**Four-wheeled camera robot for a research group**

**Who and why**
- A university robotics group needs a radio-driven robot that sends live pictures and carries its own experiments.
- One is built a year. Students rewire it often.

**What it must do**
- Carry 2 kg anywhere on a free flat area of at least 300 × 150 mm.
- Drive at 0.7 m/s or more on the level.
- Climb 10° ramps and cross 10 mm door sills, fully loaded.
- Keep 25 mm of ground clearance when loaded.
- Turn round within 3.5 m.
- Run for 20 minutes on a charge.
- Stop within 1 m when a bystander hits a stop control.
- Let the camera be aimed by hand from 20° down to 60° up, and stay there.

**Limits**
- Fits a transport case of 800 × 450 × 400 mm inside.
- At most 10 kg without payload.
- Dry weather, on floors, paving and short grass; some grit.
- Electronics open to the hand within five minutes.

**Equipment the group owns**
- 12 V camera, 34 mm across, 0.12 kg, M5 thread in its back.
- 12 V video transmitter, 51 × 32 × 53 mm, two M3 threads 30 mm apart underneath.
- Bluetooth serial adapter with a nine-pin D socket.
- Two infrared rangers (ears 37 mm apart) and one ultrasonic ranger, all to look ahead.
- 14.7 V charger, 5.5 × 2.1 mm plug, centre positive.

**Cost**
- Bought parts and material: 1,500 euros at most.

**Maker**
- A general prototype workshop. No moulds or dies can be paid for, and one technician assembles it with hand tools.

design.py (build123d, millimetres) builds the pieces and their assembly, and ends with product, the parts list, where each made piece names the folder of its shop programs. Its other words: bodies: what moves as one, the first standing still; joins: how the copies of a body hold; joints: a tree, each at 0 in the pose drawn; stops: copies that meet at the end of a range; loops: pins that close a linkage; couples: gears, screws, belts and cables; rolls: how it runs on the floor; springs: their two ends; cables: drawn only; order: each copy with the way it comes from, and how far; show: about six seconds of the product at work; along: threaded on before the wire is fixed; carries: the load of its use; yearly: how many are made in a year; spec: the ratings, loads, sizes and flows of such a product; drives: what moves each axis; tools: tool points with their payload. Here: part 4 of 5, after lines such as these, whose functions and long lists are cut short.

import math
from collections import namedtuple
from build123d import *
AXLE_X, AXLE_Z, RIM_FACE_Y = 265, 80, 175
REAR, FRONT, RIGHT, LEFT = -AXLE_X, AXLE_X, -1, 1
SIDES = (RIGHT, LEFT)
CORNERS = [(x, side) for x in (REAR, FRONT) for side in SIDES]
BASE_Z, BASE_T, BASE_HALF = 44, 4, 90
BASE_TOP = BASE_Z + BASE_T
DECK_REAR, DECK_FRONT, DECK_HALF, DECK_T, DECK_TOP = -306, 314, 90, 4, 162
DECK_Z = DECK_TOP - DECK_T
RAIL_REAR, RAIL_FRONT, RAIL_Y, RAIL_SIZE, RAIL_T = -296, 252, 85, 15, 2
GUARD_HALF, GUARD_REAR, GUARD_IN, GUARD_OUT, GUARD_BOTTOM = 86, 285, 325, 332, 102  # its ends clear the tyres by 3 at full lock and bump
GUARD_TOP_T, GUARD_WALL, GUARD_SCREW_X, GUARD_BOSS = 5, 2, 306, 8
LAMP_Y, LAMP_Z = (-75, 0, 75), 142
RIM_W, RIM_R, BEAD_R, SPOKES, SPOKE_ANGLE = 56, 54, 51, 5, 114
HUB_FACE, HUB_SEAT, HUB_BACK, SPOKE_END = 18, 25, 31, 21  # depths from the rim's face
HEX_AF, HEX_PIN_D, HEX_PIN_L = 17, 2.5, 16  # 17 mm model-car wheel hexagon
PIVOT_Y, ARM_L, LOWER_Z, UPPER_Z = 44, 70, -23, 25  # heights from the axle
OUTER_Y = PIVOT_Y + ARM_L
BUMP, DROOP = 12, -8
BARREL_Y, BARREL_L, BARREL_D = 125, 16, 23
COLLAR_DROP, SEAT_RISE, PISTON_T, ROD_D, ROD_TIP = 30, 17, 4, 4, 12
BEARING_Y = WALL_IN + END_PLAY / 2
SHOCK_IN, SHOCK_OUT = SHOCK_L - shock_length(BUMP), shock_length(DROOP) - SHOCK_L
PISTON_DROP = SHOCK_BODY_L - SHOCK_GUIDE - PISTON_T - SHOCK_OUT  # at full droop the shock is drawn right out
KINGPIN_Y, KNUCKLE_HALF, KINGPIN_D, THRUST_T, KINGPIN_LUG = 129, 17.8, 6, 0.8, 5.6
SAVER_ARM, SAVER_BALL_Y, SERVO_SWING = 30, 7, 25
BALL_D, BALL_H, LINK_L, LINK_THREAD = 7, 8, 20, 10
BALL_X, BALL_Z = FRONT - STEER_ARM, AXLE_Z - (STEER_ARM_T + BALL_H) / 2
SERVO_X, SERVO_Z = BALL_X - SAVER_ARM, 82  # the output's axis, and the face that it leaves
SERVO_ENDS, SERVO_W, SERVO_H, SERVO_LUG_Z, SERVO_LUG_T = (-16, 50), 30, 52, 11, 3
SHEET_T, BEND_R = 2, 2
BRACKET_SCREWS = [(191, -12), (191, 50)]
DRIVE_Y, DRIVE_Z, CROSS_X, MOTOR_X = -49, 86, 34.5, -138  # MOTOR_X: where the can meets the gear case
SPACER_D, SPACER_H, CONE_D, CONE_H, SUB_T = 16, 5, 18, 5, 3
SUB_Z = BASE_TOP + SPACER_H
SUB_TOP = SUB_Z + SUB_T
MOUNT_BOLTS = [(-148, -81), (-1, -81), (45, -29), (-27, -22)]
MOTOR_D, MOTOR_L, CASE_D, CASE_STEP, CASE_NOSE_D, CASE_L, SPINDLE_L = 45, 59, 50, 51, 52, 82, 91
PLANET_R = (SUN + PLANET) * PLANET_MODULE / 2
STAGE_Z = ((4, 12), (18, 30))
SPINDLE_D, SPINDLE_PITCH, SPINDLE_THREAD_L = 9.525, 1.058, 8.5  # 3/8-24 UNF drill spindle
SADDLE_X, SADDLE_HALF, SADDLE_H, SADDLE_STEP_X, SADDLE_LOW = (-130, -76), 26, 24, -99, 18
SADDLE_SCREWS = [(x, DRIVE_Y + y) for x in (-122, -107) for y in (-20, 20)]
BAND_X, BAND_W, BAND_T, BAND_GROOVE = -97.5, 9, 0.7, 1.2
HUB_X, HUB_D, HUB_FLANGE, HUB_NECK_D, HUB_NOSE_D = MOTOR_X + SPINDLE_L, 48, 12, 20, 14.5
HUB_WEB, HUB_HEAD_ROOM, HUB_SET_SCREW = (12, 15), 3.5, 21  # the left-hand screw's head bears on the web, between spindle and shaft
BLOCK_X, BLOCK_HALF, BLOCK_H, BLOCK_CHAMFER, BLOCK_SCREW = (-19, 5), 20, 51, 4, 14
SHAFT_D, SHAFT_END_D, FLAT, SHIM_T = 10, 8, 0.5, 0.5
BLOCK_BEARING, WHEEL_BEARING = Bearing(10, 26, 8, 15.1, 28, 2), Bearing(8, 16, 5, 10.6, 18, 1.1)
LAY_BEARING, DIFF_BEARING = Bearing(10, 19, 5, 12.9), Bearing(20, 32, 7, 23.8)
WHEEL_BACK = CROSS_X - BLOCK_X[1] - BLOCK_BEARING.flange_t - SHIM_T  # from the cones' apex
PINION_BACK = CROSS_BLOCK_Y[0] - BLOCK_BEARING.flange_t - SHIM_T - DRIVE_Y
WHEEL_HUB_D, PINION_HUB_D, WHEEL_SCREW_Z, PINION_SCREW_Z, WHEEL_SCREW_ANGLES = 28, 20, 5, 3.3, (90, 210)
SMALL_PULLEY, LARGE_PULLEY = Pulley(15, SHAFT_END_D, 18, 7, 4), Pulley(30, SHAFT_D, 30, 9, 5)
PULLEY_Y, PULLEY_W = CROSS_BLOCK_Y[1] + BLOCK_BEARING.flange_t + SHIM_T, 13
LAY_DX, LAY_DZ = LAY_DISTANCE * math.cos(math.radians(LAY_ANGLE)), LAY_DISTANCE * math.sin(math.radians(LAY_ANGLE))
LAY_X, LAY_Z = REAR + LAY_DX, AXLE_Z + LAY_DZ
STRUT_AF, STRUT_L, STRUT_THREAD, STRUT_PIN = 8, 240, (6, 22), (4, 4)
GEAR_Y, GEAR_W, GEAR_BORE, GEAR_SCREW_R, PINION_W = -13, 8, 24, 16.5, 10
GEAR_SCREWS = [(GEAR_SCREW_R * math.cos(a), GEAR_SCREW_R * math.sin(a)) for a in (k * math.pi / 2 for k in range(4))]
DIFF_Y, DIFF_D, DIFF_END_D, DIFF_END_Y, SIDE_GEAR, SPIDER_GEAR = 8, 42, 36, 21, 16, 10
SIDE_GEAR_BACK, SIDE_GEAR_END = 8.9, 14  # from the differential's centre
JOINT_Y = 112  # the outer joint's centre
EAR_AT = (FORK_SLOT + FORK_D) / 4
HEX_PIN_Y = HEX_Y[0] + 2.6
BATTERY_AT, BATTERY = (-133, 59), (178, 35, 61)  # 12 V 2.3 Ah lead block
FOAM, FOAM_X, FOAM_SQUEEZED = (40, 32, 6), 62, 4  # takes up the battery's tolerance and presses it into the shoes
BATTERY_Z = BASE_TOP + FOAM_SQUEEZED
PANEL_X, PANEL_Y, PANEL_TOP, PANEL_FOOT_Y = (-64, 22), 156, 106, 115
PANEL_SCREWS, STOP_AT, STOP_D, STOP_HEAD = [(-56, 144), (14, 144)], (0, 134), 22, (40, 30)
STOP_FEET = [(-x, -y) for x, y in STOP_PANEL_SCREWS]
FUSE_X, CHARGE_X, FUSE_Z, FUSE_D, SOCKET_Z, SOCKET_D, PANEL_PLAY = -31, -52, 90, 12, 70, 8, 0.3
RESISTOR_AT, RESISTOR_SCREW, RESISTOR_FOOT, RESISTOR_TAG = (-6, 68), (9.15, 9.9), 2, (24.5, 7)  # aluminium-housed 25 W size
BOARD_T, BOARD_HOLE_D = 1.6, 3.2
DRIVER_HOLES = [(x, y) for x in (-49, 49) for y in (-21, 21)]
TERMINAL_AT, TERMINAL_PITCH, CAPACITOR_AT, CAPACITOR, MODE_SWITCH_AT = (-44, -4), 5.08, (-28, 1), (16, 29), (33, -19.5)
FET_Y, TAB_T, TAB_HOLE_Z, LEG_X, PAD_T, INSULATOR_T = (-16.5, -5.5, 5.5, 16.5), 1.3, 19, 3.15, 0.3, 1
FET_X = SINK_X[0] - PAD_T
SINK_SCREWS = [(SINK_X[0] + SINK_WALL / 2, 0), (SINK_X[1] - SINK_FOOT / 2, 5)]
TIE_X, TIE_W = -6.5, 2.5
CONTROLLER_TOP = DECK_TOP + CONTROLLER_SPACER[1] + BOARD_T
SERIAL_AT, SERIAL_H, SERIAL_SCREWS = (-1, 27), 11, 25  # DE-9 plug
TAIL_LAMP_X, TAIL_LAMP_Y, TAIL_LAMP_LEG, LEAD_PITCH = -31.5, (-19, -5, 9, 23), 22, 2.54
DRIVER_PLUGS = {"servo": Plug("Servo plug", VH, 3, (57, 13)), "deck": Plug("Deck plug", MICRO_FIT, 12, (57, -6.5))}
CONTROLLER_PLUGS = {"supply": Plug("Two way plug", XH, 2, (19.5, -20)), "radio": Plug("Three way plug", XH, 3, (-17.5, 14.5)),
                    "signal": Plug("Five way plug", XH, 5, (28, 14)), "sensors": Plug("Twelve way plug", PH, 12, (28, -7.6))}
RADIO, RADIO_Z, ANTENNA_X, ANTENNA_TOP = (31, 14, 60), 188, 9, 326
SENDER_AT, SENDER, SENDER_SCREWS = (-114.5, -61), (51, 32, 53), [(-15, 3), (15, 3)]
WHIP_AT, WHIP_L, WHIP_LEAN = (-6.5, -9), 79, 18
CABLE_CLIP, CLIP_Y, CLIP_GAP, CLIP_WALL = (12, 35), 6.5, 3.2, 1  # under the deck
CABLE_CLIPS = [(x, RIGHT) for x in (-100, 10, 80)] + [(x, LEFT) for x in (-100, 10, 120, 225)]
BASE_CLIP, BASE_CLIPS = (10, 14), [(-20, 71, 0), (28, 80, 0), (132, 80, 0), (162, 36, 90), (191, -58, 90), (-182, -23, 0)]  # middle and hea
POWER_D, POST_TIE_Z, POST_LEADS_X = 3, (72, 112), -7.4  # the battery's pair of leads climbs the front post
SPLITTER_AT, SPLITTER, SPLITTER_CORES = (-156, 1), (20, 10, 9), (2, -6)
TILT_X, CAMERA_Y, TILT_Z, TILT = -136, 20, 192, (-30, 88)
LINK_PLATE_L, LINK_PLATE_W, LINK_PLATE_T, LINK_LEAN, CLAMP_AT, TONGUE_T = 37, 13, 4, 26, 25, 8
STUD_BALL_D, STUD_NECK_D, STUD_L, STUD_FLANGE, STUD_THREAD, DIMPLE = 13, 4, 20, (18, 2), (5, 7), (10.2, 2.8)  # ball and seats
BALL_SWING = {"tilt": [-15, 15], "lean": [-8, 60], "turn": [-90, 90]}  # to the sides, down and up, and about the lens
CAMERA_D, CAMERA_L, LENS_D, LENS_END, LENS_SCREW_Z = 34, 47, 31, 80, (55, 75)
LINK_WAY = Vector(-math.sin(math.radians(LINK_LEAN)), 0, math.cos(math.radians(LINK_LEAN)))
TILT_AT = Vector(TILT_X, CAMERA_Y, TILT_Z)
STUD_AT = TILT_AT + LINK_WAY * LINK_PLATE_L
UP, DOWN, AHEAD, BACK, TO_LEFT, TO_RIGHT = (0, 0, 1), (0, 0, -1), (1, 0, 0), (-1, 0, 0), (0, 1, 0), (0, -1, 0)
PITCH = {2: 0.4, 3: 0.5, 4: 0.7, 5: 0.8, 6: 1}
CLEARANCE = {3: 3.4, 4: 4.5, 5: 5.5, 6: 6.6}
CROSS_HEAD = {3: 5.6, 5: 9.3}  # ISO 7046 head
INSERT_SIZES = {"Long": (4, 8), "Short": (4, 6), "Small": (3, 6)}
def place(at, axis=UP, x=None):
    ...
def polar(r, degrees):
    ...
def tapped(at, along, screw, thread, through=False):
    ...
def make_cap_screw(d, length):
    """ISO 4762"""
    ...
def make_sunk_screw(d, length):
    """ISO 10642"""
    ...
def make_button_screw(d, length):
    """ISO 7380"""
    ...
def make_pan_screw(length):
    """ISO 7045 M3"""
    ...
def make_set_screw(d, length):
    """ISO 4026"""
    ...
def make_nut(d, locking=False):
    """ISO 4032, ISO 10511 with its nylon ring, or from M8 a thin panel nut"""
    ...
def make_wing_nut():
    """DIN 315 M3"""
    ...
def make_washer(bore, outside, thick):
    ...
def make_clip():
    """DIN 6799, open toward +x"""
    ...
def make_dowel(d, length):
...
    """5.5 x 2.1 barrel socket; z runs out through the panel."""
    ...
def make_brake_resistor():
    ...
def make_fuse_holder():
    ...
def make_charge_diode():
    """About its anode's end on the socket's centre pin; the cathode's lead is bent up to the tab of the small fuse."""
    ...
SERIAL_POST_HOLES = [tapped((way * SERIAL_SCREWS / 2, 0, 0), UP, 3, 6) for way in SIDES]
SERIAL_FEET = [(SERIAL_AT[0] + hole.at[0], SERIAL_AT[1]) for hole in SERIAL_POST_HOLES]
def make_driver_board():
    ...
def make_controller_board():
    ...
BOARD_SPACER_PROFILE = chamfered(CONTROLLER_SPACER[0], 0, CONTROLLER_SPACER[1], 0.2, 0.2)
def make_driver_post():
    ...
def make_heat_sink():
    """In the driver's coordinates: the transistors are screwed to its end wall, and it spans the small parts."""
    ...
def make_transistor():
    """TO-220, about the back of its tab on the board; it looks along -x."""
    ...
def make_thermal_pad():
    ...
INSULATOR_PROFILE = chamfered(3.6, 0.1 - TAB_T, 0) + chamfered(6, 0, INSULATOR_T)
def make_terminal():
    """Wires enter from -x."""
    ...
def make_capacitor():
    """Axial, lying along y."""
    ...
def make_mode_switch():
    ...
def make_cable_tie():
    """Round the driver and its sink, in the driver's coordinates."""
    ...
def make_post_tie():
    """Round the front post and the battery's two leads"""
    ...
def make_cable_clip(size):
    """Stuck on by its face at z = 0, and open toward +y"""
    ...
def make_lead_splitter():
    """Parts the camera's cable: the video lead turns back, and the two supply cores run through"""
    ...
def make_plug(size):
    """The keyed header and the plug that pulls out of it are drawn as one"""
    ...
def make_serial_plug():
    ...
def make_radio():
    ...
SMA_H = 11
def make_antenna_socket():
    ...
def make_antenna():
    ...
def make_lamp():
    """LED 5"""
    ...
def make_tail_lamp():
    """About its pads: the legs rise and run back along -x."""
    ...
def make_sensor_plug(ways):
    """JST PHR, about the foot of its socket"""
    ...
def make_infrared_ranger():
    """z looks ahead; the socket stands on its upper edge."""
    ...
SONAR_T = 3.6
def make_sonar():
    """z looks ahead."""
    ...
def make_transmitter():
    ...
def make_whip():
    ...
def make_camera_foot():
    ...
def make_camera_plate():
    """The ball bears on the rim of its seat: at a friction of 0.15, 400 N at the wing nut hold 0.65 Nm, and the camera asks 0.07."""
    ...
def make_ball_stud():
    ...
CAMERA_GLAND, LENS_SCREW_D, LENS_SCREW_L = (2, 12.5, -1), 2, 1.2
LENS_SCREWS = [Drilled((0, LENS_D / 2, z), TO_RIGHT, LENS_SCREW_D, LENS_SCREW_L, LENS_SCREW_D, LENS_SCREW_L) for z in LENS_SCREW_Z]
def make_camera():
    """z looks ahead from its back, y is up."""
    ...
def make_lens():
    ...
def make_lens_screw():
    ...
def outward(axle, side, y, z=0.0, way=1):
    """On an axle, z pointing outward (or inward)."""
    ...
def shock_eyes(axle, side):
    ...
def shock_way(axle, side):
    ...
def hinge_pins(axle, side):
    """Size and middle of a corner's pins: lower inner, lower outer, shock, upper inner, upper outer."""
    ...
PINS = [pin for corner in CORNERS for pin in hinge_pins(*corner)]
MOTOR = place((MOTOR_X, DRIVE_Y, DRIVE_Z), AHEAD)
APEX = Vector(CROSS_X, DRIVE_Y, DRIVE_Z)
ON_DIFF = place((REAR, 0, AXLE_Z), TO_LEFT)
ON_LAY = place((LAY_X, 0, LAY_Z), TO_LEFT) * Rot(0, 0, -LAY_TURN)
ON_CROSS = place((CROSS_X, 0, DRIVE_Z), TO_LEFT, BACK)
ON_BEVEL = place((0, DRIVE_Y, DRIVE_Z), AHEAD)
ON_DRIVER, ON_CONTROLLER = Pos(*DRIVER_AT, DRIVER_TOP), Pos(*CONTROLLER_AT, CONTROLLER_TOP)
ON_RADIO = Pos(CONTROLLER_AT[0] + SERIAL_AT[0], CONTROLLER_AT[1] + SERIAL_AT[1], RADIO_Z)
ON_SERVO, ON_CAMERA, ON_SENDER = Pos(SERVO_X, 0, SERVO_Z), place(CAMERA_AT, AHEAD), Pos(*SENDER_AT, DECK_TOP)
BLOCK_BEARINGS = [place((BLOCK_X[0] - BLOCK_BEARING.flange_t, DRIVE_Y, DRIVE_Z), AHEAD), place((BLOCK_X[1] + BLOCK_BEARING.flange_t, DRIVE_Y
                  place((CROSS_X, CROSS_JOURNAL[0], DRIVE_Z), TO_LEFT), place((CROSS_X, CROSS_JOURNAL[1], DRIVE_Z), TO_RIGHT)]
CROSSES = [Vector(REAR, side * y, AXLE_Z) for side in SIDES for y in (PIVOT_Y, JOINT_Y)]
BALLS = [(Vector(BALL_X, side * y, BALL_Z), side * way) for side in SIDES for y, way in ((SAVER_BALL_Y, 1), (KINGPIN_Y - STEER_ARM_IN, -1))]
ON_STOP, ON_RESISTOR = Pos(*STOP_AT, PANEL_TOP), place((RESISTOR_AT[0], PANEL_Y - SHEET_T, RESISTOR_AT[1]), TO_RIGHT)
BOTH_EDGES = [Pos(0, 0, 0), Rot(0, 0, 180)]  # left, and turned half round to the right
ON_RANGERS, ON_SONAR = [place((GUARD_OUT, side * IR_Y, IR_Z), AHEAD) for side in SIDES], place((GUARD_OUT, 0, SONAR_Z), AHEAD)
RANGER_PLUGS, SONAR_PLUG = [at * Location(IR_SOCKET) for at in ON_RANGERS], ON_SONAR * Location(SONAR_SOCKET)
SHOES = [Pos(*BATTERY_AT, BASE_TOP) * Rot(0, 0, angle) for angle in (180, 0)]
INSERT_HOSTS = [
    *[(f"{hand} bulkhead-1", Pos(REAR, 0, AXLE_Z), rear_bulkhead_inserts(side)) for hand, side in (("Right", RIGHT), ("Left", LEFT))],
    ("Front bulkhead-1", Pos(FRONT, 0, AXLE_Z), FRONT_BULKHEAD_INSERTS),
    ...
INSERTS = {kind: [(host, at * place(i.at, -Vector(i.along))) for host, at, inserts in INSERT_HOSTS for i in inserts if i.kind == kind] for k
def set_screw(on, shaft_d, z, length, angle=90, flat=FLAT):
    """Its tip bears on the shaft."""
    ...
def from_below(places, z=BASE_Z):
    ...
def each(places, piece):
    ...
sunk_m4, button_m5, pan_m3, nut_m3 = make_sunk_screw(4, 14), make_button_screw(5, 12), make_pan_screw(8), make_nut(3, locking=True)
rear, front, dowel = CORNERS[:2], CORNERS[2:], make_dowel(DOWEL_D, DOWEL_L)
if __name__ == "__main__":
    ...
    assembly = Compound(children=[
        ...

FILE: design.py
        *each([Pos(x, side * HEX_PIN_Y, AXLE_Z - HEX_PIN_L / 2) for x, side in CORNERS], make_dowel(HEX_PIN_D, HEX_PIN_L)),  # Hexagon pin
        *each([outward(x, side, RIM_FACE_Y) * Rot(0, 0, -side * (SPOKE_ANGLE - 2 * 360 / SPOKES)) for x, side in CORNERS], make_rim()),  # Rim
        *each([outward(x, side, RIM_FACE_Y - RIM_W / 2, way=-x / AXLE_X) for x, side in CORNERS], make_tyre()),  # Tyre
        *each([outward(*c, RIM_FACE_Y - RIM_W / 2) for c in CORNERS], make_tyre_insert()),  # Tyre insert
        *each([outward(*c, RIM_FACE_Y - HUB_FACE + 0.5) * Rot(0, 0, 30) for c in CORNERS], make_nut(6, locking=True)),  # Wheel nut
        # final drive
        *each([outward(*c, PIVOT_Y) for c in rear], make_half_shaft()),  # Half shaft
        *each([place(at, TO_LEFT) for at in CROSSES], make_joint_block()),  # Joint block
        *each([place(at, AHEAD) for at in CROSSES], make_joint_pin()),  # Joint pin
        *each([Pos(at) for at in CROSSES], make_lock_pin()),  # Lock pin
        *each([place(at + Vector(0, 0, way * pin_seat("lock")), (0, 0, way), BACK) for at in CROSSES for way in SIDES], make_clip()),  # Lock clip
        ON_DIFF * make_differential_case(),  # Differential case-1
        place((REAR, DIFF_Y, AXLE_Z), TO_RIGHT) * make_differential_output(RIGHT),  # Right output-1
        place((REAR, DIFF_Y, AXLE_Z), TO_LEFT) * make_differential_output(LEFT),  # Left output-1
        *each([place((REAR, DIFF_Y, AXLE_Z), (0, side, 0)) for side in SIDES], make_side_gear()),  # Side gear
        *each([place((REAR, DIFF_Y, AXLE_Z), (0, 0, way), TO_LEFT) for way in SIDES], make_spider_gear()),  # Spider gear
        ON_DIFF * Pos(0, 0, GEAR_Y) * make_spur_gear(),  # Spur gear-1
        *each([ON_DIFF * place((*at, GEAR_Y), DOWN) for at in GEAR_SCREWS], make_cap_screw(4, 16)),  # Gear screw
        *each([outward(*c, BEARING_Y) for c in rear], make_inner_ring(DIFF_BEARING)),  # Differential bearing inner
        *each([outward(*c, BEARING_Y) for c in rear], make_outer_ring(DIFF_BEARING)),  # Differential bearing outer
        ON_LAY * make_lay_shaft(),  # Lay shaft-1
        ON_LAY * make_lay_pinion(),  # Lay pinion-1
        set_screw(ON_LAY, *LAY_FLATS[0], 5) * make_set_screw(5, 5),  # Pinion set screw-1
        set_screw(ON_LAY, *LAY_FLATS[1], 8) * make_set_screw(5, 8),  # Pulley set screw-1
        ON_LAY * Pos(0, 0, PULLEY_Y + PULLEY_W) * make_washer(SHAFT_D, 16, SHIM_T),  # Pulley shim-1
        *each([outward(LAY_X, side, BEARING_Y, LAY_DZ) for side in SIDES], make_inner_ring(LAY_BEARING)),  # Lay bearing inner
        *each([outward(LAY_X, side, BEARING_Y, LAY_DZ) for side in SIDES], make_outer_ring(LAY_BEARING)),  # Lay bearing outer
        ON_LAY * Pos(0, 0, PULLEY_Y) * make_pulley(*LARGE_PULLEY),  # Large pulley-1
        ON_CROSS * Pos(0, 0, PULLEY_Y + PULLEY_W) * Rot(0, 180, 0) * make_pulley(*SMALL_PULLEY),  # Small pulley-1
        place((CROSS_X, BELT_Y, DRIVE_Z), TO_LEFT, BELT_SPAN) * make_belt(),  # Belt-1
        place(STRUT_REAR, STRUT_WAY, STRUT_WAY.cross(Vector(UP))) * make_belt_strut(),  # Belt strut-1
        place(STRUT_FRONT, -STRUT_WAY, STRUT_WAY.cross(Vector(UP))) * make_nut(STRUT_THREAD[0]),  # Strut nut-1
        *each([set_screw(ON_CROSS, *seat, 6) for seat in CROSS_SHAFT_FLATS], make_set_screw(4, 6)),  # Small set screw
        # bevel stage
        Pos(0, 0, SUB_Z) * make_sub_plate(),  # Sub plate-1
        *each([Pos(*at, BASE_TOP) for at in MOUNT_BOLTS], make_sleeve(SPACER_PROFILE, CLEARANCE[6])),  # Mount spacer
        *each(from_below(MOUNT_BOLTS), make_cone_washer()),  # Cone washer
        *each(from_below(MOUNT_BOLTS, BASE_Z - CONE_H), make_sunk_screw(6, 25)),  # Mount bolt
        *each([Pos(*at, SUB_TOP) for at in MOUNT_BOLTS], make_washer(6.4, 12, 1.6)),  # Mount washer
        *each([Pos(*at, SUB_TOP + 1.6) for at in MOUNT_BOLTS], make_nut(6)),  # Mount nut
        ON_BEVEL * Pos(0, 0, BLOCK_X[0]) * make_bearing_block(BLOCK_H, BLOCK_T, BLOCK_SPOTS),  # Motor block-1
        Location(CROSS_BLOCK_FACE) * make_cross_block(),  # Cross block-1
        *each(from_below(BLOCK_FEET, SUB_Z), button_m5),  # Block screw
        *each([Pos(*at, SUB_Z) for at in BLOCK_DOWELS], dowel),  # Block dowel
        *each(BLOCK_BEARINGS, make_inner_ring(BLOCK_BEARING)),  # Block bearing inner
        *each(BLOCK_BEARINGS, make_outer_ring(BLOCK_BEARING)),  # Block bearing outer
        ON_BEVEL * make_bevel_shaft(),  # Bevel shaft-1
        ON_CROSS * make_cross_shaft(),  # Cross shaft-1
        BLOCK_BEARINGS[1] * Pos(0, 0, -SHIM_T) * make_washer(SHAFT_D, 16, SHIM_T),  # Wheel shim-1
        *each([at * Pos(0, 0, -SHIM_T) for at in BLOCK_BEARINGS[2:]], make_washer(SHAFT_END_D, 14, SHIM_T)),  # Pinion shim
        place(APEX, AHEAD) * make_bevel_wheel(),  # Bevel wheel-1
        place(APEX, TO_RIGHT) * make_bevel_pinion(),  # Bevel pinion-1
        ON_BEVEL * Pos(0, 0, HUB_X) * make_flanged_hub(),  # Flanged hub-1
        set_screw(ON_BEVEL, *BEVEL_SHAFT_FLATS[0], 5) * make_set_screw(5, 5),  # Hub set screw-1
        *each([set_screw(ON_BEVEL, *BEVEL_SHAFT_FLATS[1], 8, angle, FLAT * (angle == 90)) for angle in WHEEL_SCREW_ANGLES], make_set_screw(5, 8)),  # Bevel set screw
        ON_BEVEL * Pos(0, 0, SADDLE_X[0]) * make_saddle(),  # Saddle-1
        *each(from_below(SADDLE_SCREWS, SUB_Z), make_button_screw(5, 10)),  # Saddle screw
        ON_BEVEL * Pos(0, 0, BAND_X) * make_clamp_band(),  # Clamp band-1
        ON_BEVEL * Pos(0, 0, BAND_X) * make_clamp_worm(),  # Clamp worm-1
        # gearmotor
        MOTOR * make_motor_can(),  # Motor can-1
        *each([MOTOR * Rot(0, 0, angle) for angle in (0, 180)], make_magnet()),  # Magnet
        MOTOR * make_brush_cap(),  # Brush cap-1
        MOTOR * make_rotor(),  # Rotor-1
        MOTOR * make_gear_case(),  # Gear case-1
        MOTOR * make_clutch_ring(),  # Clutch ring-1
        MOTOR * make_shift_clip(),  # Shift clip-1
        MOTOR * Pos(0, 0, RING_Z[0]) * make_ring_gear(),  # Ring gear-1
        *each([MOTOR * Pos(*at, RING_Z[1] + 8) for at in LOCK_SCREWS], make_set_screw(5, 8)),  # Clutch lock screw
        *each([MOTOR * Pos(*polar(PLANET_R, 120 * k), STAGE_Z[0][0]) for k in range(3)], make_planet(0)),  # First planet
        *each([MOTOR * Pos(*polar(PLANET_R, 120 * k), STAGE_Z[1][0]) for k in range(3)], make_planet(1)),  # Second planet
        MOTOR * make_first_carrier(),  # First carrier-1
        MOTOR * make_spindle(),  # Spindle-1
        MOTOR * Pos(0, 0, BUSH_Z[0]) * make_washer(SPINDLE_JOURNAL_D, BUSH_D, BUSH_Z[1] - BUSH_Z[0]),  # Spindle bush-1
        ON_BEVEL * Pos(0, 0, HUB_X + HUB_WEB[1]) * make_chuck_screw(),  # Chuck screw-1
        # steering
        Pos(0, 0, 0) * make_servo_bracket(),  # Servo bracket-1
        *each(from_below(BRACKET_SCREWS + PANEL_SCREWS + STOP_FEET), make_sunk_screw(4, 12)),  # Bracket screw
        *each([Pos(*at, BASE_TOP + SHEET_T) for at in BRACKET_SCREWS + PANEL_SCREWS + STOP_FEET], make_nut(4, locking=True)),  # Bracket nut
        ON_SERVO * make_servo_case(),  # Servo case-1
        ON_SERVO * make_servo_output(),  # Servo output-1
        *each([Pos(*at, BRACKET_TOP + SERVO_LUG_T) for at in SERVO_FEET], make_cap_screw(3, 10)),  # Servo screw
        *each(from_below(SERVO_FEET, BRACKET_TOP - SHEET_T), nut_m3),  # Servo nut
        ON_SERVO * make_servo_saver(),  # Servo saver-1
        ON_SERVO * place((0, 0, SAVER_UNDER), DOWN) * make_cap_screw(3, 16),  # Saver screw-1
        *each([Pos(at) for at, way in BALLS], make_link_ball()),  # Link ball
        *each([place(at, UP, (0, way, 0)) for at, way in BALLS], make_link_socket()),  # Link socket
        *each([place(at + Vector(0, 0, way * at.Y / abs(at.Y) * BALL_H / 2), (0, 0, way * at.Y)) for at, way in BALLS], make_cap_screw(3, 14)),  # Ball screw
        *each([place((BALL_X, side * (SAVER_BALL_Y + LINK_L - LINK_THREAD), BALL_Z), (0, side, 0)) for side in SIDES], make_track_rod()),  # Track rod
        *each([place(at + Vector(0, way * LINK_L, 0), (0, way, 0)) for at, way in BALLS], make_nut(4)),  # Track rod nut
        # supply
        Pos(*BATTERY_AT, BATTERY_Z) * make_battery(),  # Battery-1
        *each([at * Pos(FOAM_X, 0) for at in SHOES], make_foam_pad()),  # Foam pad
        *each(SHOES, make_battery_shoe()),  # Battery shoe
        *each(from_below(SHOE_FEET), sunk_m4),  # Shoe screw
        Pos(0, 0, 0) * make_switch_panel(),  # Switch panel-1
        BOTH_EDGES[1] * make_stop_panel(),  # Stop panel-1
        *each([edge * ON_STOP for edge in BOTH_EDGES], make_main_switch()),  # Main switch
        *each([edge * ON_STOP for edge in BOTH_EDGES], make_stop_button()),  # Stop button
        *each([edge * place((*STOP_AT, PANEL_TOP - SHEET_T), DOWN) for edge in BOTH_EDGES], make_nut(STOP_D)),  # Stop nut
        place((FUSE_X, PANEL_Y - SHEET_T, FUSE_Z), TO_LEFT) * make_fuse_holder(),  # Fuse holder-1
        place((CHARGE_X, PANEL_Y - SHEET_T, FUSE_Z), TO_LEFT) * make_fuse_holder(),  # Charge fuse-1
        *each([place((x, PANEL_Y, FUSE_Z), TO_LEFT) for x in (FUSE_X, CHARGE_X)], make_nut(FUSE_D)),  # Panel nut
        place((CHARGE_X, PANEL_Y, SOCKET_Z), TO_LEFT) * make_charging_socket(),  # Charging socket-1
        place((CHARGE_X, PANEL_Y - SHEET_T, SOCKET_Z), TO_RIGHT) * make_nut(SOCKET_D),  # Socket nut-1
        Pos(CHARGE_X, PANEL_Y + SOCKET_BACK, SOCKET_Z + SOCKET_POLE) * make_charge_diode(),  # Charge diode-1
        *each([edge * ON_RESISTOR for edge in BOTH_EDGES], make_brake_resistor()),  # Brake resistor
        *each([edge * place((x, PANEL_Y - SHEET_T - RESISTOR_FOOT, z), TO_RIGHT) for edge in BOTH_EDGES for x, z in RESISTOR_FEET], make_pan_screw(10)),  # Resistor screw
        *each([edge * place((x, PANEL_Y, z), TO_LEFT) for edge in BOTH_EDGES for x, z in RESISTOR_FEET], nut_m3),  # Resistor nut

        *each([place((x, y, BASE_TOP), DOWN, (*polar(1, heading), 0)) * Pos(0, -BASE_CLIP[1] / 2) for x, y, heading in BASE_CLIPS], make_cable_clip(BASE_CLIP)),  # Base clip
        *each([Pos(*POSTS[1], z) for z in POST_TIE_Z], make_post_tie()),  # Post tie
        # driver
        *each([Pos(*at, BASE_TOP) for at in DRIVER_POSTS], make_driver_post()),  # Driver post
        *each(from_below(DRIVER_POSTS), make_sunk_screw(3, 12)),  # Driver post screw
        ON_DRIVER * Pos(0, 0, -BOARD_T) * make_driver_board(),  # Driver board-1
        *each([ON_DRIVER * Pos(*at) for at in DRIVER_HOLES] + [ON_DRIVER * place((*at, -BOARD_T), DOWN) for at in SINK_SCREWS], pan_m3),  # Driver screw
        *each([ON_DRIVER * Pos(FET_X, y) for y in FET_Y[::3]], make_transistor()),  # Upper transistor
        *each([ON_DRIVER * Pos(FET_X, y) for y in FET_Y[1:3]], make_transistor()),  # Lower transistor
        *each([ON_DRIVER * Pos(FET_X, y) for y in FET_Y], make_thermal_pad()),  # Thermal pad
        *each([ON_DRIVER * place((FET_X - TAB_T, y, TAB_HOLE_Z), BACK) for y in FET_Y], make_sleeve(INSULATOR_PROFILE, 3.1)),  # Insulating bush
        *each([ON_DRIVER * place((FET_X - TAB_T - INSULATOR_T, y, TAB_HOLE_Z), BACK) for y in FET_Y], pan_m3),  # Transistor screw
        ON_DRIVER * make_heat_sink(),  # Heat sink-1
        ON_DRIVER * Pos(*TERMINAL_AT) * make_terminal(),  # Terminal-1
        ON_DRIVER * Pos(*CAPACITOR_AT) * make_capacitor(),  # Capacitor-1
        ON_DRIVER * Pos(*MODE_SWITCH_AT) * make_mode_switch(),  # Mode switch-1
        ON_DRIVER * Pos(TIE_X, 0) * make_cable_tie(),  # Cable tie-1
        ON_DRIVER * Pos(*DRIVER_PLUGS["servo"].at) * make_plug(DRIVER_PLUGS["servo"]),  # Servo plug-1
        ON_DRIVER * Pos(*DRIVER_PLUGS["deck"].at) * make_plug(DRIVER_PLUGS["deck"]),  # Deck plug-1
        # on the deck
        *each([Pos(*at, DECK_TOP) for at in CONTROLLER_SCREWS], make_sleeve(BOARD_SPACER_PROFILE, CLEARANCE[3])),  # Board spacer
        ON_CONTROLLER * Pos(0, 0, -BOARD_T) * make_controller_board(),  # Controller board-1
        *each([Pos(*at, CONTROLLER_TOP) for at in CONTROLLER_SCREWS], make_pan_screw(18)),  # Controller screw
        *each([place((x, y, DECK_Z - RAIL_T * (y > RAIL_Y - RAIL_SIZE)), DOWN) for x, y in CONTROLLER_SCREWS], nut_m3),  # Controller nut
        *each([ON_CONTROLLER * Pos(TAIL_LAMP_X, y) for y in TAIL_LAMP_Y], make_tail_lamp()),  # Tail lamp
        ON_CONTROLLER * Pos(*CONTROLLER_PLUGS["supply"].at) * make_plug(CONTROLLER_PLUGS["supply"]),  # Two way plug-1
        ON_CONTROLLER * Pos(*CONTROLLER_PLUGS["radio"].at) * make_plug(CONTROLLER_PLUGS["radio"]),  # Three way plug-1
        ON_CONTROLLER * Pos(*CONTROLLER_PLUGS["signal"].at) * make_plug(CONTROLLER_PLUGS["signal"]),  # Five way plug-1
        ON_CONTROLLER * Pos(*CONTROLLER_PLUGS["sensors"].at) * make_plug(CONTROLLER_PLUGS["sensors"]),  # Twelve way plug-1
        ON_CONTROLLER * Pos(*SERIAL_AT) * make_serial_plug(),  # Serial plug-1
        *each([ON_CONTROLLER * place((*at, -BOARD_T), DOWN) for at in SERIAL_FEET], make_pan_screw(6)),  # Serial screw
        ON_RADIO * make_radio(),  # Radio-1
        ON_RADIO * Pos(ANTENNA_X, 0, RADIO[2]) * make_antenna_socket(),  # Antenna socket-1
        ON_RADIO * Pos(ANTENNA_X, 0, RADIO[2] + SMA_H) * make_antenna(),  # Antenna-1
        ON_SENDER * make_transmitter(),  # Transmitter-1
        ON_SENDER * Pos(*WHIP_AT, SENDER[2]) * make_whip(),  # Whip-1
        *each(from_below(SENDER_FEET, DECK_Z), make_pan_screw(10)),  # Transmitter screw
        Pos(TILT_X, CAMERA_Y, DECK_TOP) * make_camera_foot(),  # Camera foot-1
        place((TILT_X, CAMERA_Y, DECK_Z), DOWN) * button_m5,  # Foot screw-1
        *each([place(TILT_AT + Vector(0, side * TONGUE_T / 2, 0), (0, side, 0), LINK_WAY) for side in SIDES], make_camera_plate()),  # Camera plate
        *each([place(TILT_AT + LINK_WAY * s + Vector(0, side * (TONGUE_T / 2 + LINK_PLATE_T), 0), (0, side, 0)) for s, side in ((0, RIGHT), (CLAMP_AT, LEFT))], make_button_screw(3, 20)),  # Clamp screw
        *each([place(TILT_AT + LINK_WAY * s + Vector(0, side * (TONGUE_T / 2 + LINK_PLATE_T), 0), (0, side, 0), way) for s, side, way in ((0, LEFT, (2, 0, 1)), (CLAMP_AT, RIGHT, (1, 0, 2)))], make_wing_nut()),  # Wing nut
        place(STUD_AT, AHEAD) * make_ball_stud(),  # Ball stud-1
        ON_CAMERA * make_camera(),  # Camera-1
        ON_CAMERA * make_lens(),  # Lens-1
        *each([ON_CAMERA * place((0, LENS_D / 2, z), TO_LEFT) for z in LENS_SCREW_Z], make_lens_screw()),  # Lens screw
        *each([place((x, side * CLIP_Y, DECK_Z), UP, (side, 0, 0)) for x, side in CABLE_CLIPS], make_cable_clip(CABLE_CLIP)),  # Cable clip
        Pos(*SPLITTER_AT, DECK_Z) * make_lead_splitter(),  # Lead splitter-1
        # on the guard
        *each([place((GUARD_OUT - GUARD_WALL - 1, y, LAMP_Z), AHEAD) for y in LAMP_Y], make_lamp()),  # Head lamp
        *each(ON_RANGERS, make_infrared_ranger()),  # Infrared ranger
        ON_SONAR * make_sonar(),  # Sonar-1
        *each(RANGER_PLUGS, make_sensor_plug(3)),  # Ranger plug
        SONAR_PLUG * make_sensor_plug(4),  # Sonar plug-1
        *each([place((GUARD_OUT + 1.5, *at), AHEAD) for at in SENSOR_SCREWS[:4]], make_pan_screw(14)),  # Sensor screw
        *each([place((GUARD_OUT + SONAR_T, *at), AHEAD) for at in SENSOR_SCREWS[4:]], make_pan_screw(16)),  # Sonar screw
        *each([place((GUARD_IN, *at), BACK) for at in SENSOR_SCREWS], nut_m3),  # Sensor nut
    ])

# ---------------------------------------------------------------- product
CORNER_NAMES = ("rear right", "rear left", "front right", "front left")
ALUMINIUM, SHEET, STEEL, SHAFT_STEEL, NYLON = "aluminium 6061-T6", "aluminium 5052-H32", "steel C45", "stainless steel 303", "PA12"
GEARMOTOR = "cordless drill planetary gearbox 44:1 with 775 motor 12 V 10 A, clutch locked"
DIFFERENTIAL = "bevel planetary differential gearbox for plug-in outputs with 6 mm squares, 1:6 model car"
STOP = "mushroom stop button and main switch 22 mm, latching, changeover 12 V 20 A"
SERVO, SHOCK, BALL_LINK = "steering servo 6 V 2.4 Nm 0.2 s, 5 A stalled", "oil shock absorber, 56 mm from eye to seal, 22 mm stroke, M4 rod, 1:6 model car", "ball link M4 with 7 mm ball"
TYRE, CAMERA = "spiked tyre 160 x 56 with foam insert, 1:6 model car", "colour bullet camera 12 V 1.5 W with zoom lens"
HOSE_CLAMP = "worm-drive hose clamp 50-70 x 9"
BLUETOOTH, TRANSMITTER = "Bluetooth serial adapter 5 V 0.5 W with DE-9 socket and antenna", "video transmitter 2.4 GHz 12 V 1.5 W"


def n(piece, *numbers):
    """Names of copies."""
    return [f"{piece}-{k}" for k in numbers or (1,)]


def span(piece, last, first=1):
    return n(piece, *range(first, last + 1))


def made(material, finish, *names, **more):
    return {name: {"folder": name.lower().replace(" ", "_"), "material": material, "finish": finish, **more} for name in names}


def bought(name, material, finish, grams, *threads, **more):
    return {"bought": name, "material": material, "finish": finish, "grams": grams, **({"threads": list(threads)} if threads else {}), **more}


def thread(d, start, end, male=False, pitch=None):
    return {"male": male, "d": d, "pitch": pitch or PITCH[d], "from": list(start), "to": list(end)}


def threads(holes):
    return [thread(h.tap, h.at, Vector(h.at) + Vector(h.along) * h.thread) for h in holes if h.tap]


def timing_pulley(size, grams):
    return bought(f"timing pulley AT5, {size.teeth} teeth, bore {size.bore}", ALUMINIUM, "aluminium", grams, thread(size.screw, *[(0, d / 2, -size.hub_l / 2) for d in (size.bore, size.hub_d)]))


def cross_screw(d, length, grams):
    return bought(f"countersunk screw ISO 7046 M{d} x {length}, cross recess", STEEL, "zinc steel", grams, thread(d, (0, 0, (d - CROSS_HEAD[d]) / 2), (0, 0, -length), male=True))


def panel_fuse(rating):
    return bought(f"panel fuse holder with fuse {rating}", "bakelite", "black plastic", 12, thread(FUSE_D, (0, 0, 0), (0, 0, 7), True, 0.75))


def flanged_bearing(size, code, grams):
    name = f"flanged ball bearing F{code}-2RS {size.bore} x {size.outside} x {size.width}"
    return bought(name, "bearing steel 100Cr6", "steel", 0.3 * grams), bought(name, "bearing steel 100Cr6", "steel", 0.7 * grams)


# Set screws, plain nuts and screws in metal threads take medium threadlocker; the other nuts have nylon rings.
STANDARD = {
    "Post screw": "ISO10642 M5x14", "Edge nut": "ISO10511 M3", "Bulkhead screw": "ISO10642 M4x14", "Tower screw": "ISO4762 M4x12",
    "Kingpin screw": "ISO7380 M4x12", "Clip": "DIN6799 3.2", "Shock screw": "ISO7380 M4x25", "Shock nut": "ISO10511 M4",
    "Wheel nut": "ISO7040 M6", "Gear screw": "ISO4762 M4x16", "Small set screw": "ISO4026 M4x6", "Hub set screw": "ISO4026 M5x5", "Pinion set screw": "ISO4026 M5x5", "Pulley set screw": "ISO4026 M5x8",
    "Bevel set screw": "ISO4026 M5x8", "Mount bolt": "ISO10642 M6x25", "Mount washer": "ISO7089 M6", "Mount nut": "ISO4032 M6", "Block screw": "ISO7380 M5x12",
    "Saddle screw": "ISO7380 M5x10", "Bracket screw": "ISO10642 M4x12", "Bracket nut": "ISO10511 M4", "Track rod nut": "ISO4032 M4", "Servo screw": "ISO4762 M3x10", "Servo nut": "ISO10511 M3",
    "Saver screw": "ISO4762 M3x16", "Ball screw": "ISO4762 M3x14", "Shoe screw": "ISO10642 M4x14", "Driver post screw": "ISO10642 M3x12", "Driver screw": "ISO7045 M3x8", "Transistor screw": "ISO7045 M3x8",
    "Controller screw": "ISO7045 M3x18", "Controller nut": "ISO10511 M3", "Transmitter screw": "ISO7045 M3x10", "Foot screw": "ISO7380 M5x12", "Clamp screw": "ISO7380 M3x20",
    "Wing nut": "DIN315 M3", "Sensor screw": "ISO7045 M3x14", "Sonar screw": "ISO7045 M3x16", "Sensor nut": "ISO10511 M3", "Head lamp": "LED 5",
    "Axle screw": "ISO7380 M4x12", "Cover screw": "ISO10642 M3x10", "Bulkhead dowel": "ISO2338 3x10", "Block dowel": "ISO2338 3x10",
    "Charging socket": "JACK 5.5x2.1", "Socket nut": "ISO4035 M8x1", "Resistor screw": "ISO7045 M3x10", "Resistor nut": "ISO10511 M3", "Lock clip": "DIN6799 3.2", "Strut nut": "ISO4032 M6", "Serial screw": "ISO7045 M3x6",
    "Differential bearing inner": "BEARING 6804", "Differential bearing outer": "BEARING 6804", "Lay bearing inner": "BEARING 6800", "Lay bearing outer": "BEARING 6800",
}
pieces = {
    **made(ALUMINIUM, "polished aluminium", "Base plate", "Flanged hub", "Mount spacer", "Cone washer"),
    **made("stainless steel 304", "stainless steel", "Sub plate"),
    **made(ALUMINIUM, "aluminium", "Bridge", "Shock tower", "Motor block", "Cross block", "Saddle", "Wheel hexagon", "Camera foot", "Board spacer", "Belt strut", "Bearing spacer"),
    **made("aluminium 7075-T6", "aluminium", "Camera plate"),
    **made(ALUMINIUM, "#161618 anodised", "Deck post", "Heat sink"),
    **made("aluminium 6063-T6", "#a39e92 paint", "Right rail", "Left rail"),
    **made(SHEET, "aluminium", "Servo bracket", "Switch panel", "Stop panel"),
    **made("PVC", "white plastic", "Deck"),
    **made("PETG", "white plastic", "Front guard"),
    **made(NYLON, "#f7f1e3 plastic", "Rim"),
    **made(NYLON, "black plastic", "Right bulkhead", "Left bulkhead", "Front bulkhead", "Lower wishbone", "Upper wishbone", "Upright", "Hub carrier", "Knuckle", "Shock foot", "Battery shoe", "Gear cover"),
    **made("acetal (POM)", "black plastic", "Driver post"),
    **made("brass C360", "brass", "Kingpin bush", "Shock bush"),
    **made(SHAFT_STEEL, "stainless steel", "Long hinge pin", "Middle hinge pin", "Short hinge pin", "Track rod", "Ball stud"),
    **made(STEEL, "steel", "Rear stub axle", "Front stub axle", "Right output", "Left output", "Half shaft", "Spur gear", "Lay shaft", "Lay pinion", "Bevel shaft", "Cross shaft"),
    **made("alloy steel 42CrMo4", "steel", "Joint block", "Joint pin", "Lock pin"),
    **made("spring steel", "#c8321e paint", "Rear spring", "Front spring"),
    **made("FR4", "green", "Driver board"),
    **made("FR4", "#b5b04a plastic", "Controller board"),
    **{name: {"bought": size, "finish": "zinc steel"} for name, size in STANDARD.items()},
    **{f"{kind} insert": {"bought": f"INSERT M{d}x{length}", "finish": "brass"} for kind, (d, length) in INSERT_SIZES.items()},
    **dict(zip(("Wheel bearing inner", "Wheel bearing outer"), flanged_bearing(WHEEL_BEARING, 688, 4))),
    **dict(zip(("Block bearing inner", "Block bearing outer"), flanged_bearing(BLOCK_BEARING, 6000, 20))),
    "Hexagon pin": bought("hardened dowel pin ISO 8734 2.5 x 16", "bearing steel 100Cr6", "steel", 0.6),
    "Deck screw": cross_screw(5, 14, 2.2),
    "Bridge screw": cross_screw(5, 10, 1.7),
    "Edge screw": cross_screw(3, 12, 0.6),
    "Guard screw": cross_screw(3, 14, 0.7),
    "Tyre": bought(TYRE, "rubber NR", "#2b2826 rubber", 165),
    "Tyre insert": bought(TYRE, "foam", "grey foam", 15),
    "Shock body": bought(SHOCK, ALUMINIUM, "aluminium", 26),
    "Shock rod": bought(SHOCK, STEEL, "chrome", 7, thread(ROD_D, (0, 0, ROD_TIP), (0, 0, SEAT_RISE + 3), male=True)),
    "Differential case": bought(DIFFERENTIAL, "PA6-GF30", "black plastic", 55, *threads([tapped((*at, GEAR_Y + GEAR_W), UP, 4, 10) for at in GEAR_SCREWS])),
    "Side gear": bought(DIFFERENTIAL, STEEL, "steel", 8),
    "Spider gear": bought(DIFFERENTIAL, STEEL, "steel", 2),
    "Large pulley": timing_pulley(LARGE_PULLEY, 70),
    "Small pulley": timing_pulley(SMALL_PULLEY, 16),
    "Belt": bought("toothed belt 10 AT5-690", "TPU", "#6d7a78 rubber", 23),
    "Bevel wheel": bought("straight bevel gear module 1.5, 32 teeth, bore 10", STEEL, "steel", 112,
                          *[thread(5, *[(*polar(d / 2, a), WHEEL_SCREW_Z - WHEEL_BACK) for d in (SHAFT_D, WHEEL_HUB_D)]) for a in WHEEL_SCREW_ANGLES]),
    "Bevel pinion": bought("straight bevel gear module 1.5, 16 teeth, bore 8", STEEL, "steel", 29, thread(4, *[(0, d / 2, PINION_SCREW_Z - PINION_BACK) for d in (SHAFT_END_D, PINION_HUB_D)])),
    **{name: bought("shim washer DIN 988 10 x 16 x 0.5", "spring steel", "steel", 0.5) for name in ("Wheel shim", "Pulley shim")},
    "Pinion shim": bought("shim washer DIN 988 8 x 14 x 0.5", "spring steel", "steel", 0.4),
    "Clamp band": bought(HOSE_CLAMP, "stainless steel 304", "stainless steel", 10, flexible=True),
    "Clamp worm": bought(HOSE_CLAMP, "stainless steel 304", "stainless steel", 10),
    "Motor can": bought(GEARMOTOR, "steel DC01", "zinc steel", 115),
    "Magnet": bought(GEARMOTOR, "ferrite", "dark grey", 28),
    "Brush cap": bought(GEARMOTOR, "PBT-GF30", "#77736a plastic", 16),
    "Rotor": bought(GEARMOTOR, "electrical steel M400-50A", "copper", 150),
    "Gear case": bought(GEARMOTOR, "PA6-GF30", "#263a52 plastic", 70),
    "Clutch ring": bought(GEARMOTOR, "PA6-GF30", "black plastic", 12),
    "Shift clip": bought(GEARMOTOR, "spring steel", "steel", 5),
    "Ring gear": bought(GEARMOTOR, "sintered steel", "steel", 70),
    "Clutch lock screw": bought(GEARMOTOR, STEEL, "blackened steel", 1),
    "First planet": bought(GEARMOTOR, "acetal (POM)", "white plastic", 2),
    "Second planet": bought(GEARMOTOR, "sintered steel", "steel", 10),
    "First carrier": bought(GEARMOTOR, "sintered steel", "steel", 25),
    "Spindle": bought(GEARMOTOR, STEEL, "blackened steel", 80, thread(SPINDLE_D, (0, 0, SPINDLE_L), (0, 0, SPINDLE_L + SPINDLE_THREAD_L), True, SPINDLE_PITCH),
                      thread(5, (0, 0, SPINDLE_L + SPINDLE_THREAD_L), (0, 0, SPINDLE_L + SPINDLE_THREAD_L - 16))),
    "Spindle bush": bought(GEARMOTOR, "sintered bronze", "bronze", 30),
    "Chuck screw": bought("left-hand chuck screw M5 x 16", STEEL, "blackened steel", 3, thread(5, (0, 0, 0), (0, 0, -16), male=True)),
    "Servo case": bought(SERVO, "PA6-GF30", "black plastic", 147),
    "Servo output": bought(SERVO, "brass C360", "brass", 5, thread(3, (0, 0, SPLINE_END), (0, 0, SPLINE_END + 9))),
    "Servo saver": bought("sprung servo saver with twin arm", "PA6-GF30", "black plastic", 12, *threads(SAVER_HOLES)),
    "Link ball": bought(BALL_LINK, STEEL, "steel", 1),
    "Link socket": bought(BALL_LINK, "PA6", "black plastic", 1, thread(4, (LINK_L, 0, 0), (LINK_L - LINK_THREAD - 1.5, 0, 0))),
    "Battery": bought("sealed lead battery 12 V 2.3 Ah 178 x 35 x 61", "ABS", "black plastic", 970),
    "Foam pad": bought("self-adhesive foam pad 40 x 32 x 6", "foam", "grey foam", 1),
    "Main switch": bought(STOP, "PA6-GF30", "#e8c820 plastic", 30, thread(STOP_D, (0, 0, 0), (0, 0, SWITCH_THREAD), True, 1)),
    "Stop button": bought(STOP, "PC", "#c0281e plastic", 12),
    "Stop nut": bought("panel nut M22 x 1", "brass C360", "nickel", 4, thread(STOP_D, (0, 0, 0), (0, 0, 3), pitch=1)),
    "Brake resistor": bought("wirewound resistor 0.68 ohm 25 W in aluminium housing", ALUMINIUM, "gold", 14),
    "Fuse holder": panel_fuse("15 A"),
    "Charge fuse": panel_fuse("2 A"),
    "Charge diode": bought("Schottky diode 1N5822 40 V 3 A, leads sleeved", "copper", "black plastic", 1.1),
    "Panel nut": bought("panel nut M12 x 0.75", "brass C360", "nickel", 2, thread(12, (0, 0, 0), (0, 0, 2.5), pitch=0.75)),
    "Upper transistor": bought("P-channel MOSFET IRF4905 55 V 74 A, TO-220", "epoxy", "#3a3a3c plastic", 2),
    "Lower transistor": bought("N-channel MOSFET IRF3205 55 V 110 A, TO-220", "epoxy", "#3a3a3c plastic", 2),
    "Insulating bush": bought("insulating bush for TO-220", "PA6", "white plastic", 0.1),
    "Thermal pad": bought("self-adhesive thermal pad for TO-220", "silicone", "grey rubber", 0.1),
    "Terminal": bought("screw terminal 4 ways 5.08 mm 24 A", "PA6", "#cfc8b4 plastic", 8),
    "Capacitor": bought("electrolytic capacitor 2200 uF 25 V axial", ALUMINIUM, "#23232b plastic", 9),
    "Mode switch": bought("DIP switch 4 ways", "PBT-GF30", "#2848c8 plastic", 1),
    "Cable clip": bought("self-adhesive flat cable clip 35 x 12", "PA6", "white plastic", 1),
    "Base clip": bought("self-adhesive flat cable clip 14 x 10", "PA6", "black plastic", 0.4),
    "Post tie": bought("cable tie 100 x 2.5", "PA6", "black plastic", 0.2, flexible=True),
    "Ranger plug": bought("plug JST PHR-3, 3 ways, 2 A", "PA6", "black plastic", 0.2),
    "Sonar plug": bought("plug JST PHR-4, 4 ways, 2 A", "PA6", "black plastic", 0.3),
    "Lead splitter": bought("moulded splitter for video and supply, with adhesive pad", "PVC", "#d9d2bc plastic", 2),
    "Cable tie": bought("cable tie 200 x 2.5", "PA6", "white plastic", 0.5, flexible=True),
    **{plug.piece: bought(f"keyed header with plug, {plug.ways} ways, {plug.series.name}", "PA6", "black plastic", 0.4 * plug.ways) for plug in (*DRIVER_PLUGS.values(), *CONTROLLER_PLUGS.values())},
    "Tail lamp": bought("LED 5 mm red 20 mA, clear, long legs", "epoxy", "clear", 0.3),
    "Serial plug": bought("DE-9 plug, upright, with jack posts tapped M3 from below", "steel DC01", "nickel", 8, *threads(SERIAL_POST_HOLES)),
    "Radio": bought(BLUETOOTH, "ABS", "#cdbd96 plastic", 24),
    "Antenna socket": bought(BLUETOOTH, "brass C360", "gold", 3),
    "Antenna": bought(BLUETOOTH, "PC", "black plastic", 7),
    "Transmitter": bought(TRANSMITTER, "ABS", "#1f1d1d plastic", 70, *threads([tapped((*at, 0), UP, 3, 7.5) for at in SENDER_SCREWS])),
    "Whip": bought(TRANSMITTER, "brass C360", "#2d2622 paint", 5),
    "Camera": bought(CAMERA, ALUMINIUM, "aluminium", 105, thread(5, (0, 0, 0), (0, 0, STUD_THREAD[1] + 1.5)), *threads(LENS_SCREWS)),
    "Lens": bought(CAMERA, "PC", "black plastic", 15),
    "Lens screw": bought(CAMERA, "brass C360", "black paint", 0.4, thread(LENS_SCREW_D, (0, 0, 3), (0, 0, -LENS_SCREW_L), male=True)),
    "Infrared ranger": bought("infrared range sensor GP2D12 5 V 0.2 W", "ABS", "#2a2828 plastic", 4),
    "Sonar": bought("ultrasonic range sensor 5 V 0.1 W, I2C", "ABS", "#2a2828 plastic", 10),
}
pieces["Head lamp"]["finish"] = "clear"
pieces["Belt"]["flexible"] = True
pieces["Base plate"]["threads"] = threads(BASE_DRILLED)
pieces["Cross block"]["threads"] = threads([*block_holes(CROSS_BLOCK_T), LUG_HOLE])
pieces["Belt strut"]["threads"] = [thread(STRUT_THREAD[0], (0, 0, STRUT_L), (0, 0, STRUT_L - STRUT_THREAD[1] + 2), male=True)]
pieces["Flanged hub"]["threads"] = [thread(SPINDLE_D, (0, 0, 0), (0, 0, HUB_THREAD.thread), pitch=SPINDLE_PITCH), *threads([HUB_SET_HOLE])]

PIN_NAMES = [f"{size.title()} hinge pin-{[s for s, _ in PINS[:k + 1]].count(size)}" for k, (size, _) in enumerate(PINS)]


def pin(corner, which):
    """A corner's hinge pin and its two clips."""
    k = 5 * corner + which
    return [PIN_NAMES[k], *n("Clip", 2 * k + 1, 2 * k + 2)]


def put(copies, way=UP, travel=45):
    return {"put": copies, "from": list(way), "travel": travel}


def group(name, first, *steps):
    return {"group": name, "steps": [{"put": first}, *steps]}


def hinge(name, on, moves, at, axis, **more):
    return {"name": name, "type": "hinge", "on": on, "moves": moves, "at": list(at), "axis": list(axis), **more}


def inserts_in(host):
    """The names of a printed piece's inserts, and the ways they come from."""
    return {f"{kind} insert-{k}": Plane(at).z_dir for kind, seats in INSERTS.items() for k, (owner, at) in enumerate(seats, 1) if owner == host}


def fitted(host):
    """A printed piece that has been given its inserts."""
    return [f"@{host} with inserts"]


def bearing(name, *numbers):
    return n(f"{name} inner", *numbers) + n(f"{name} outer", *numbers)


def cross(k):
    return [f"{piece}-{k}" for piece in ("Joint block", "Joint pin", "Lock pin")] + n("Lock clip", 2 * k - 1, 2 * k)


def pinned(corner, *which):
    """Pins go in from the open end of the robot, and take their clips from above."""
    way = BACK if CORNERS[corner][0] == REAR else AHEAD
    return [step for w in which for step in (put(pin(corner, w)[:1], way, 55), put(pin(corner, w)[1:], UP, 7))]


bodies = {
    "frame": [],
    "rotor": n("Rotor"),
    "first carrier": n("First carrier") + span("First planet", 3),
    "spindle": [*n("Spindle"), *span("Second planet", 3), *n("Flanged hub"), *n("Chuck screw"), *n("Hub set screw"), *n("Bevel shaft"), *n("Block bearing inner", 1, 2), *n("Wheel shim"), *n("Bevel wheel"), *span("Bevel set screw", 2)],
    "cross shaft": [*n("Cross shaft"), *n("Block bearing inner", 3, 4), *span("Pinion shim", 2), *n("Bevel pinion"), *n("Small pulley"), *span("Small set screw", 2)],
    "lay shaft": [*n("Lay shaft"), *span("Lay bearing inner", 2), *n("Lay pinion"), *n("Pinion set screw"), *n("Large pulley"), *n("Pulley set screw"), *n("Pulley shim")],
    "differential": [*n("Differential case"), *n("Spur gear"), *span("Gear screw", 4), *span("Differential bearing inner", 2)],
    "lower spider": n("Spider gear", 2),
    "upper spider": n("Spider gear", 1),
    "servo arm": [*n("Servo output"), *n("Servo saver"), *n("Saver screw"), *n("Link ball", 1, 3), *n("Ball screw", 1, 3)],
    "camera arm": [*span("Camera plate", 2), *span("Clamp screw", 2), *span("Wing nut", 2)],
    "camera": [*n("Ball stud"), *n("Camera"), *n("Lens"), *span("Lens screw", 2)],
}
DIFF_AT = (REAR, DIFF_Y, AXLE_Z)
joints = [
    hinge("rear axle", "frame", "differential", DIFF_AT, TO_LEFT),
    hinge("lay shaft", "frame", "lay shaft", (LAY_X, 0, LAY_Z), TO_LEFT),
    hinge("cross shaft", "frame", "cross shaft", (CROSS_X, CROSS_BLOCK_MID, DRIVE_Z), TO_LEFT),
    hinge("spindle", "frame", "spindle", (BLOCK_MID, DRIVE_Y, DRIVE_Z), AHEAD),
    hinge("first carrier", "frame", "first carrier", (MOTOR_X + 15, DRIVE_Y, DRIVE_Z), AHEAD),
    hinge("rotor", "frame", "rotor", (MOTOR_X - 2, DRIVE_Y, DRIVE_Z), AHEAD),
    hinge("upper spider", "differential", "upper spider", (REAR, DIFF_Y, AXLE_Z + 8), UP),
    hinge("lower spider", "differential", "lower spider", (REAR, DIFF_Y, AXLE_Z - 8), DOWN),
    hinge("steering", "frame", "servo arm", (SERVO_X, 0, SERVO_Z), UP, range=[-SERVO_SWING, SERVO_SWING]),
    hinge("camera tilt", "frame", "camera arm", TILT_AT, TO_RIGHT, range=list(TILT), holds_by=["Camera plate-1", "Camera foot-1"]),
    {"name": "camera ball", "type": "ball", "on": "camera arm", "moves": "camera", "at": list(STUD_AT), "axis": AHEAD, "range": BALL_SWING, "holds_by": ["Camera plate-1", "Ball stud-1"]},
]
loops, springs, stops = [], [], []
joins = [[insert, host, "press"] for host, _, _ in INSERT_HOSTS for insert in inserts_in(host)]  # knurled and set with heat
wheel_units, corner_steps = [], []

for c, (name, (axle, side)) in enumerate(zip(CORNER_NAMES, CORNERS)):
    k, j, out, lift = c + 1, c % 2 + 1, (0, side, 0), (side, 0, 0)
    at = lambda y, z=0, x=0: (axle + x, side * y, AXLE_Z + z)
    low, high = shock_eyes(axle, side)
    way, outers = shock_way(axle, side), n("Wheel bearing outer", 2 * k - 1, 2 * k)
    stub, spring = (n(f"{name.split()[0].title()} {piece}", j) for piece in ("stub axle", "spring"))
    bodies |= {
        f"{name} lower arm": n("Lower wishbone", k) + pin(c, 0) + pin(c, 1) + pin(c, 2),
        f"{name} upper arm": n("Upper wishbone", k) + pin(c, 3),
        f"{name} upright": (n("Upright", j) + outers if axle == REAR else n("Hub carrier", j)) + pin(c, 4),
        f"{name} shock": n("Shock body", k) + spring,
        f"{name} shock rod": [*n("Shock rod", k), *n("Shock foot", k), *inserts_in(f"Shock foot-{k}")],
        f"{name} wheel": stub + n("Wheel bearing inner", 2 * k - 1, 2 * k) + [f"{piece}-{k}" for piece in ("Bearing spacer", "Wheel hexagon", "Hexagon pin", "Rim", "Tyre", "Tyre insert", "Wheel nut")],
    }
    joints += [
        hinge(f"{name} suspension", "frame", f"{name} lower arm", at(PIVOT_Y, LOWER_Z), lift, range=[DROOP, BUMP], lifted=True, holds_by="load"),  # the ground lifts or drops the wheel
        hinge(f"{name} upper arm", "frame", f"{name} upper arm", hinge_pins(axle, side)[3][1], lift, range=[DROOP, BUMP]),
        hinge(f"{name} upright", f"{name} lower arm", f"{name} upright", at(OUTER_Y, LOWER_Z), lift, range=[-BUMP, -DROOP]),
        hinge(f"{name} shock eye", "frame", f"{name} shock", high, lift),
        {"name": f"{name} shock", "type": "slide", "on": f"{name} shock", "moves": f"{name} shock rod", "at": list(high - way * PISTON_DROP), "axis": list(way), "range": [-SHOCK_OUT, SHOCK_IN]},
    ]
    loops += [{"between": [f"{name} upper arm", f"{name} upright"], "at": at(OUTER_Y, UPPER_Z), "axis": AHEAD}, {"between": [f"{name} shock rod", f"{name} lower arm"], "at": list(low), "axis": AHEAD}]
    springs += [{"copy": spring[0], "from": [f"{name} shock rod", list(low + way * SEAT_RISE)], "to": [f"{name} shock", list(high - way * COLLAR_DROP)]}]
    stops += [{"joint": f"{name} suspension", "at": end, "between": [f"{piece}-{k}", f"Shock body-{k}"]} for end, piece in ((DROOP, "Shock rod"), (BUMP, "Shock foot"))]
    joins += [[f"Tyre-{k}", f"Rim-{k}", "glue"], [f"Hexagon pin-{k}", stub[0], "press"]]
    seat = f"Upright-{j}" if axle == REAR else f"Knuckle-{j}"
    joins += [[outer, seat, "press"] for outer in outers]
    hub = [put(bearing("Wheel bearing", 2 * k - 1), (0, -side, 0), 8), put(n("Bearing spacer", k), out, 16), put(bearing("Wheel bearing", 2 * k), out, 8)]
    hexagon_on = [put(n("Hexagon pin", k), UP, 20), put(n("Wheel hexagon", k), out, 25)]
    if axle == REAR:
        hand = name.split()[1]
        bodies |= {
            f"{hand} side gear": n("Side gear", j),
            f"{hand} output": n(f"{hand.title()} output"),
            f"{hand} inner cross": cross(2 * j - 1),
            f"{hand} half shaft": n("Half shaft", j),
            f"{hand} outer cross": cross(2 * j),
        }
        joints += [
            hinge(f"{name} wheel", f"{name} upright", f"{name} wheel", at(BARREL_Y + BARREL_L / 2), TO_LEFT),
            hinge(f"{hand} output", "differential", f"{hand} side gear", (REAR, DIFF_Y + side * SIDE_GEAR_BACK, AXLE_Z), TO_LEFT),
            {"name": f"{hand} plunge", "type": "slide", "on": f"{hand} side gear", "moves": f"{hand} output", "at": (REAR, DIFF_Y + side * SIDE_GEAR_END, AXLE_Z), "axis": out},
            hinge(f"{hand} inner cross", f"{hand} output", f"{hand} inner cross", at(PIVOT_Y), UP),
            hinge(f"{hand} half shaft", f"{hand} inner cross", f"{hand} half shaft", at(PIVOT_Y), AHEAD),
            hinge(f"{hand} outer cross", f"{hand} half shaft", f"{hand} outer cross", at(JOINT_Y), AHEAD),
        ]
        loops += [{"between": [f"{hand} outer cross", f"{name} wheel"], "at": at(JOINT_Y, way * EAR_AT), "axis": UP} for way in SIDES]
        corner_steps += [group(f"{name} hub", [seat], *hub), put([f"@{name} hub"], out, 50), *hexagon_on]
    else:
        ends = (2 * j - 1, 2 * j)
        bodies |= {
            f"{name} knuckle": [seat, *inserts_in(seat), *outers, *n("Kingpin bush", *ends), *n("Kingpin screw", *ends), *n("Link ball", 2 * j), *n("Ball screw", 2 * j)],
            f"{name} track rod": n("Track rod", j) + n("Link socket", *ends) + n("Track rod nut", *ends),
        }
        joints += [
            hinge(f"{name} kingpin", f"{name} upright", f"{name} knuckle", at(KINGPIN_Y), UP),
            hinge(f"{name} wheel", f"{name} knuckle", f"{name} wheel", at(BARREL_Y + BARREL_L / 2), TO_LEFT),
            {"name": f"{name} track rod", "type": "ball", "on": "servo arm", "moves": f"{name} track rod", "at": list(BALLS[2 * j - 2][0]), "axis": UP},
        ]
        loops += [{"type": "ball", "between": [f"{name} track rod", f"{name} knuckle"], "at": list(BALLS[2 * j - 1][0])}]
        corner_steps += [
            group(f"{name} knuckle", fitted(seat), *hub, put(stub, (0, -side, 0), 45), *hexagon_on),
            group(f"{name} hub", n("Hub carrier", j), put(n("Kingpin bush", ends[0]), UP, 8), put(n("Kingpin bush", ends[1]), DOWN, 8), put([f"@{name} knuckle"], out, 30),
                  put(n("Kingpin screw", ends[0]), DOWN, 14), put(n("Kingpin screw", ends[1]), UP, 14)),
        ]
    corner_steps += [put(n("Lower wishbone", k), DOWN, 15), *pinned(c, 0), *([put([f"@{name} hub"], out, 30)] if axle == FRONT else []), *pinned(c, 1), put(n("Upper wishbone", k), (0, side / 2, 1), 13), *pinned(c, 3, 4)]
    corner_steps += [
        group(f"{name} shock", n("Shock body", k) + n("Shock rod", k), put(spring, -way, 55), put(fitted(f"Shock foot-{k}"), -way, 18), put(n("Shock bush", k), BACK, 10)),
        put([f"@{name} shock"], way, 12) if axle == FRONT else put([f"@{name} shock"], (0, side, 0.5), 30),
        *pinned(c, 2),
    ]
    corner_steps += [put(n("Shock screw", k), AHEAD, 27), put(n("Shock nut", k), BACK, 8)]
    wheel_units += [group(f"{name} wheel", n("Rim", k), put(n("Tyre", k) + n("Tyre insert", k), (0, -side, 0), 60)), put([f"@{name} wheel"], out, 50), put(n("Wheel nut", k), out, 12)]
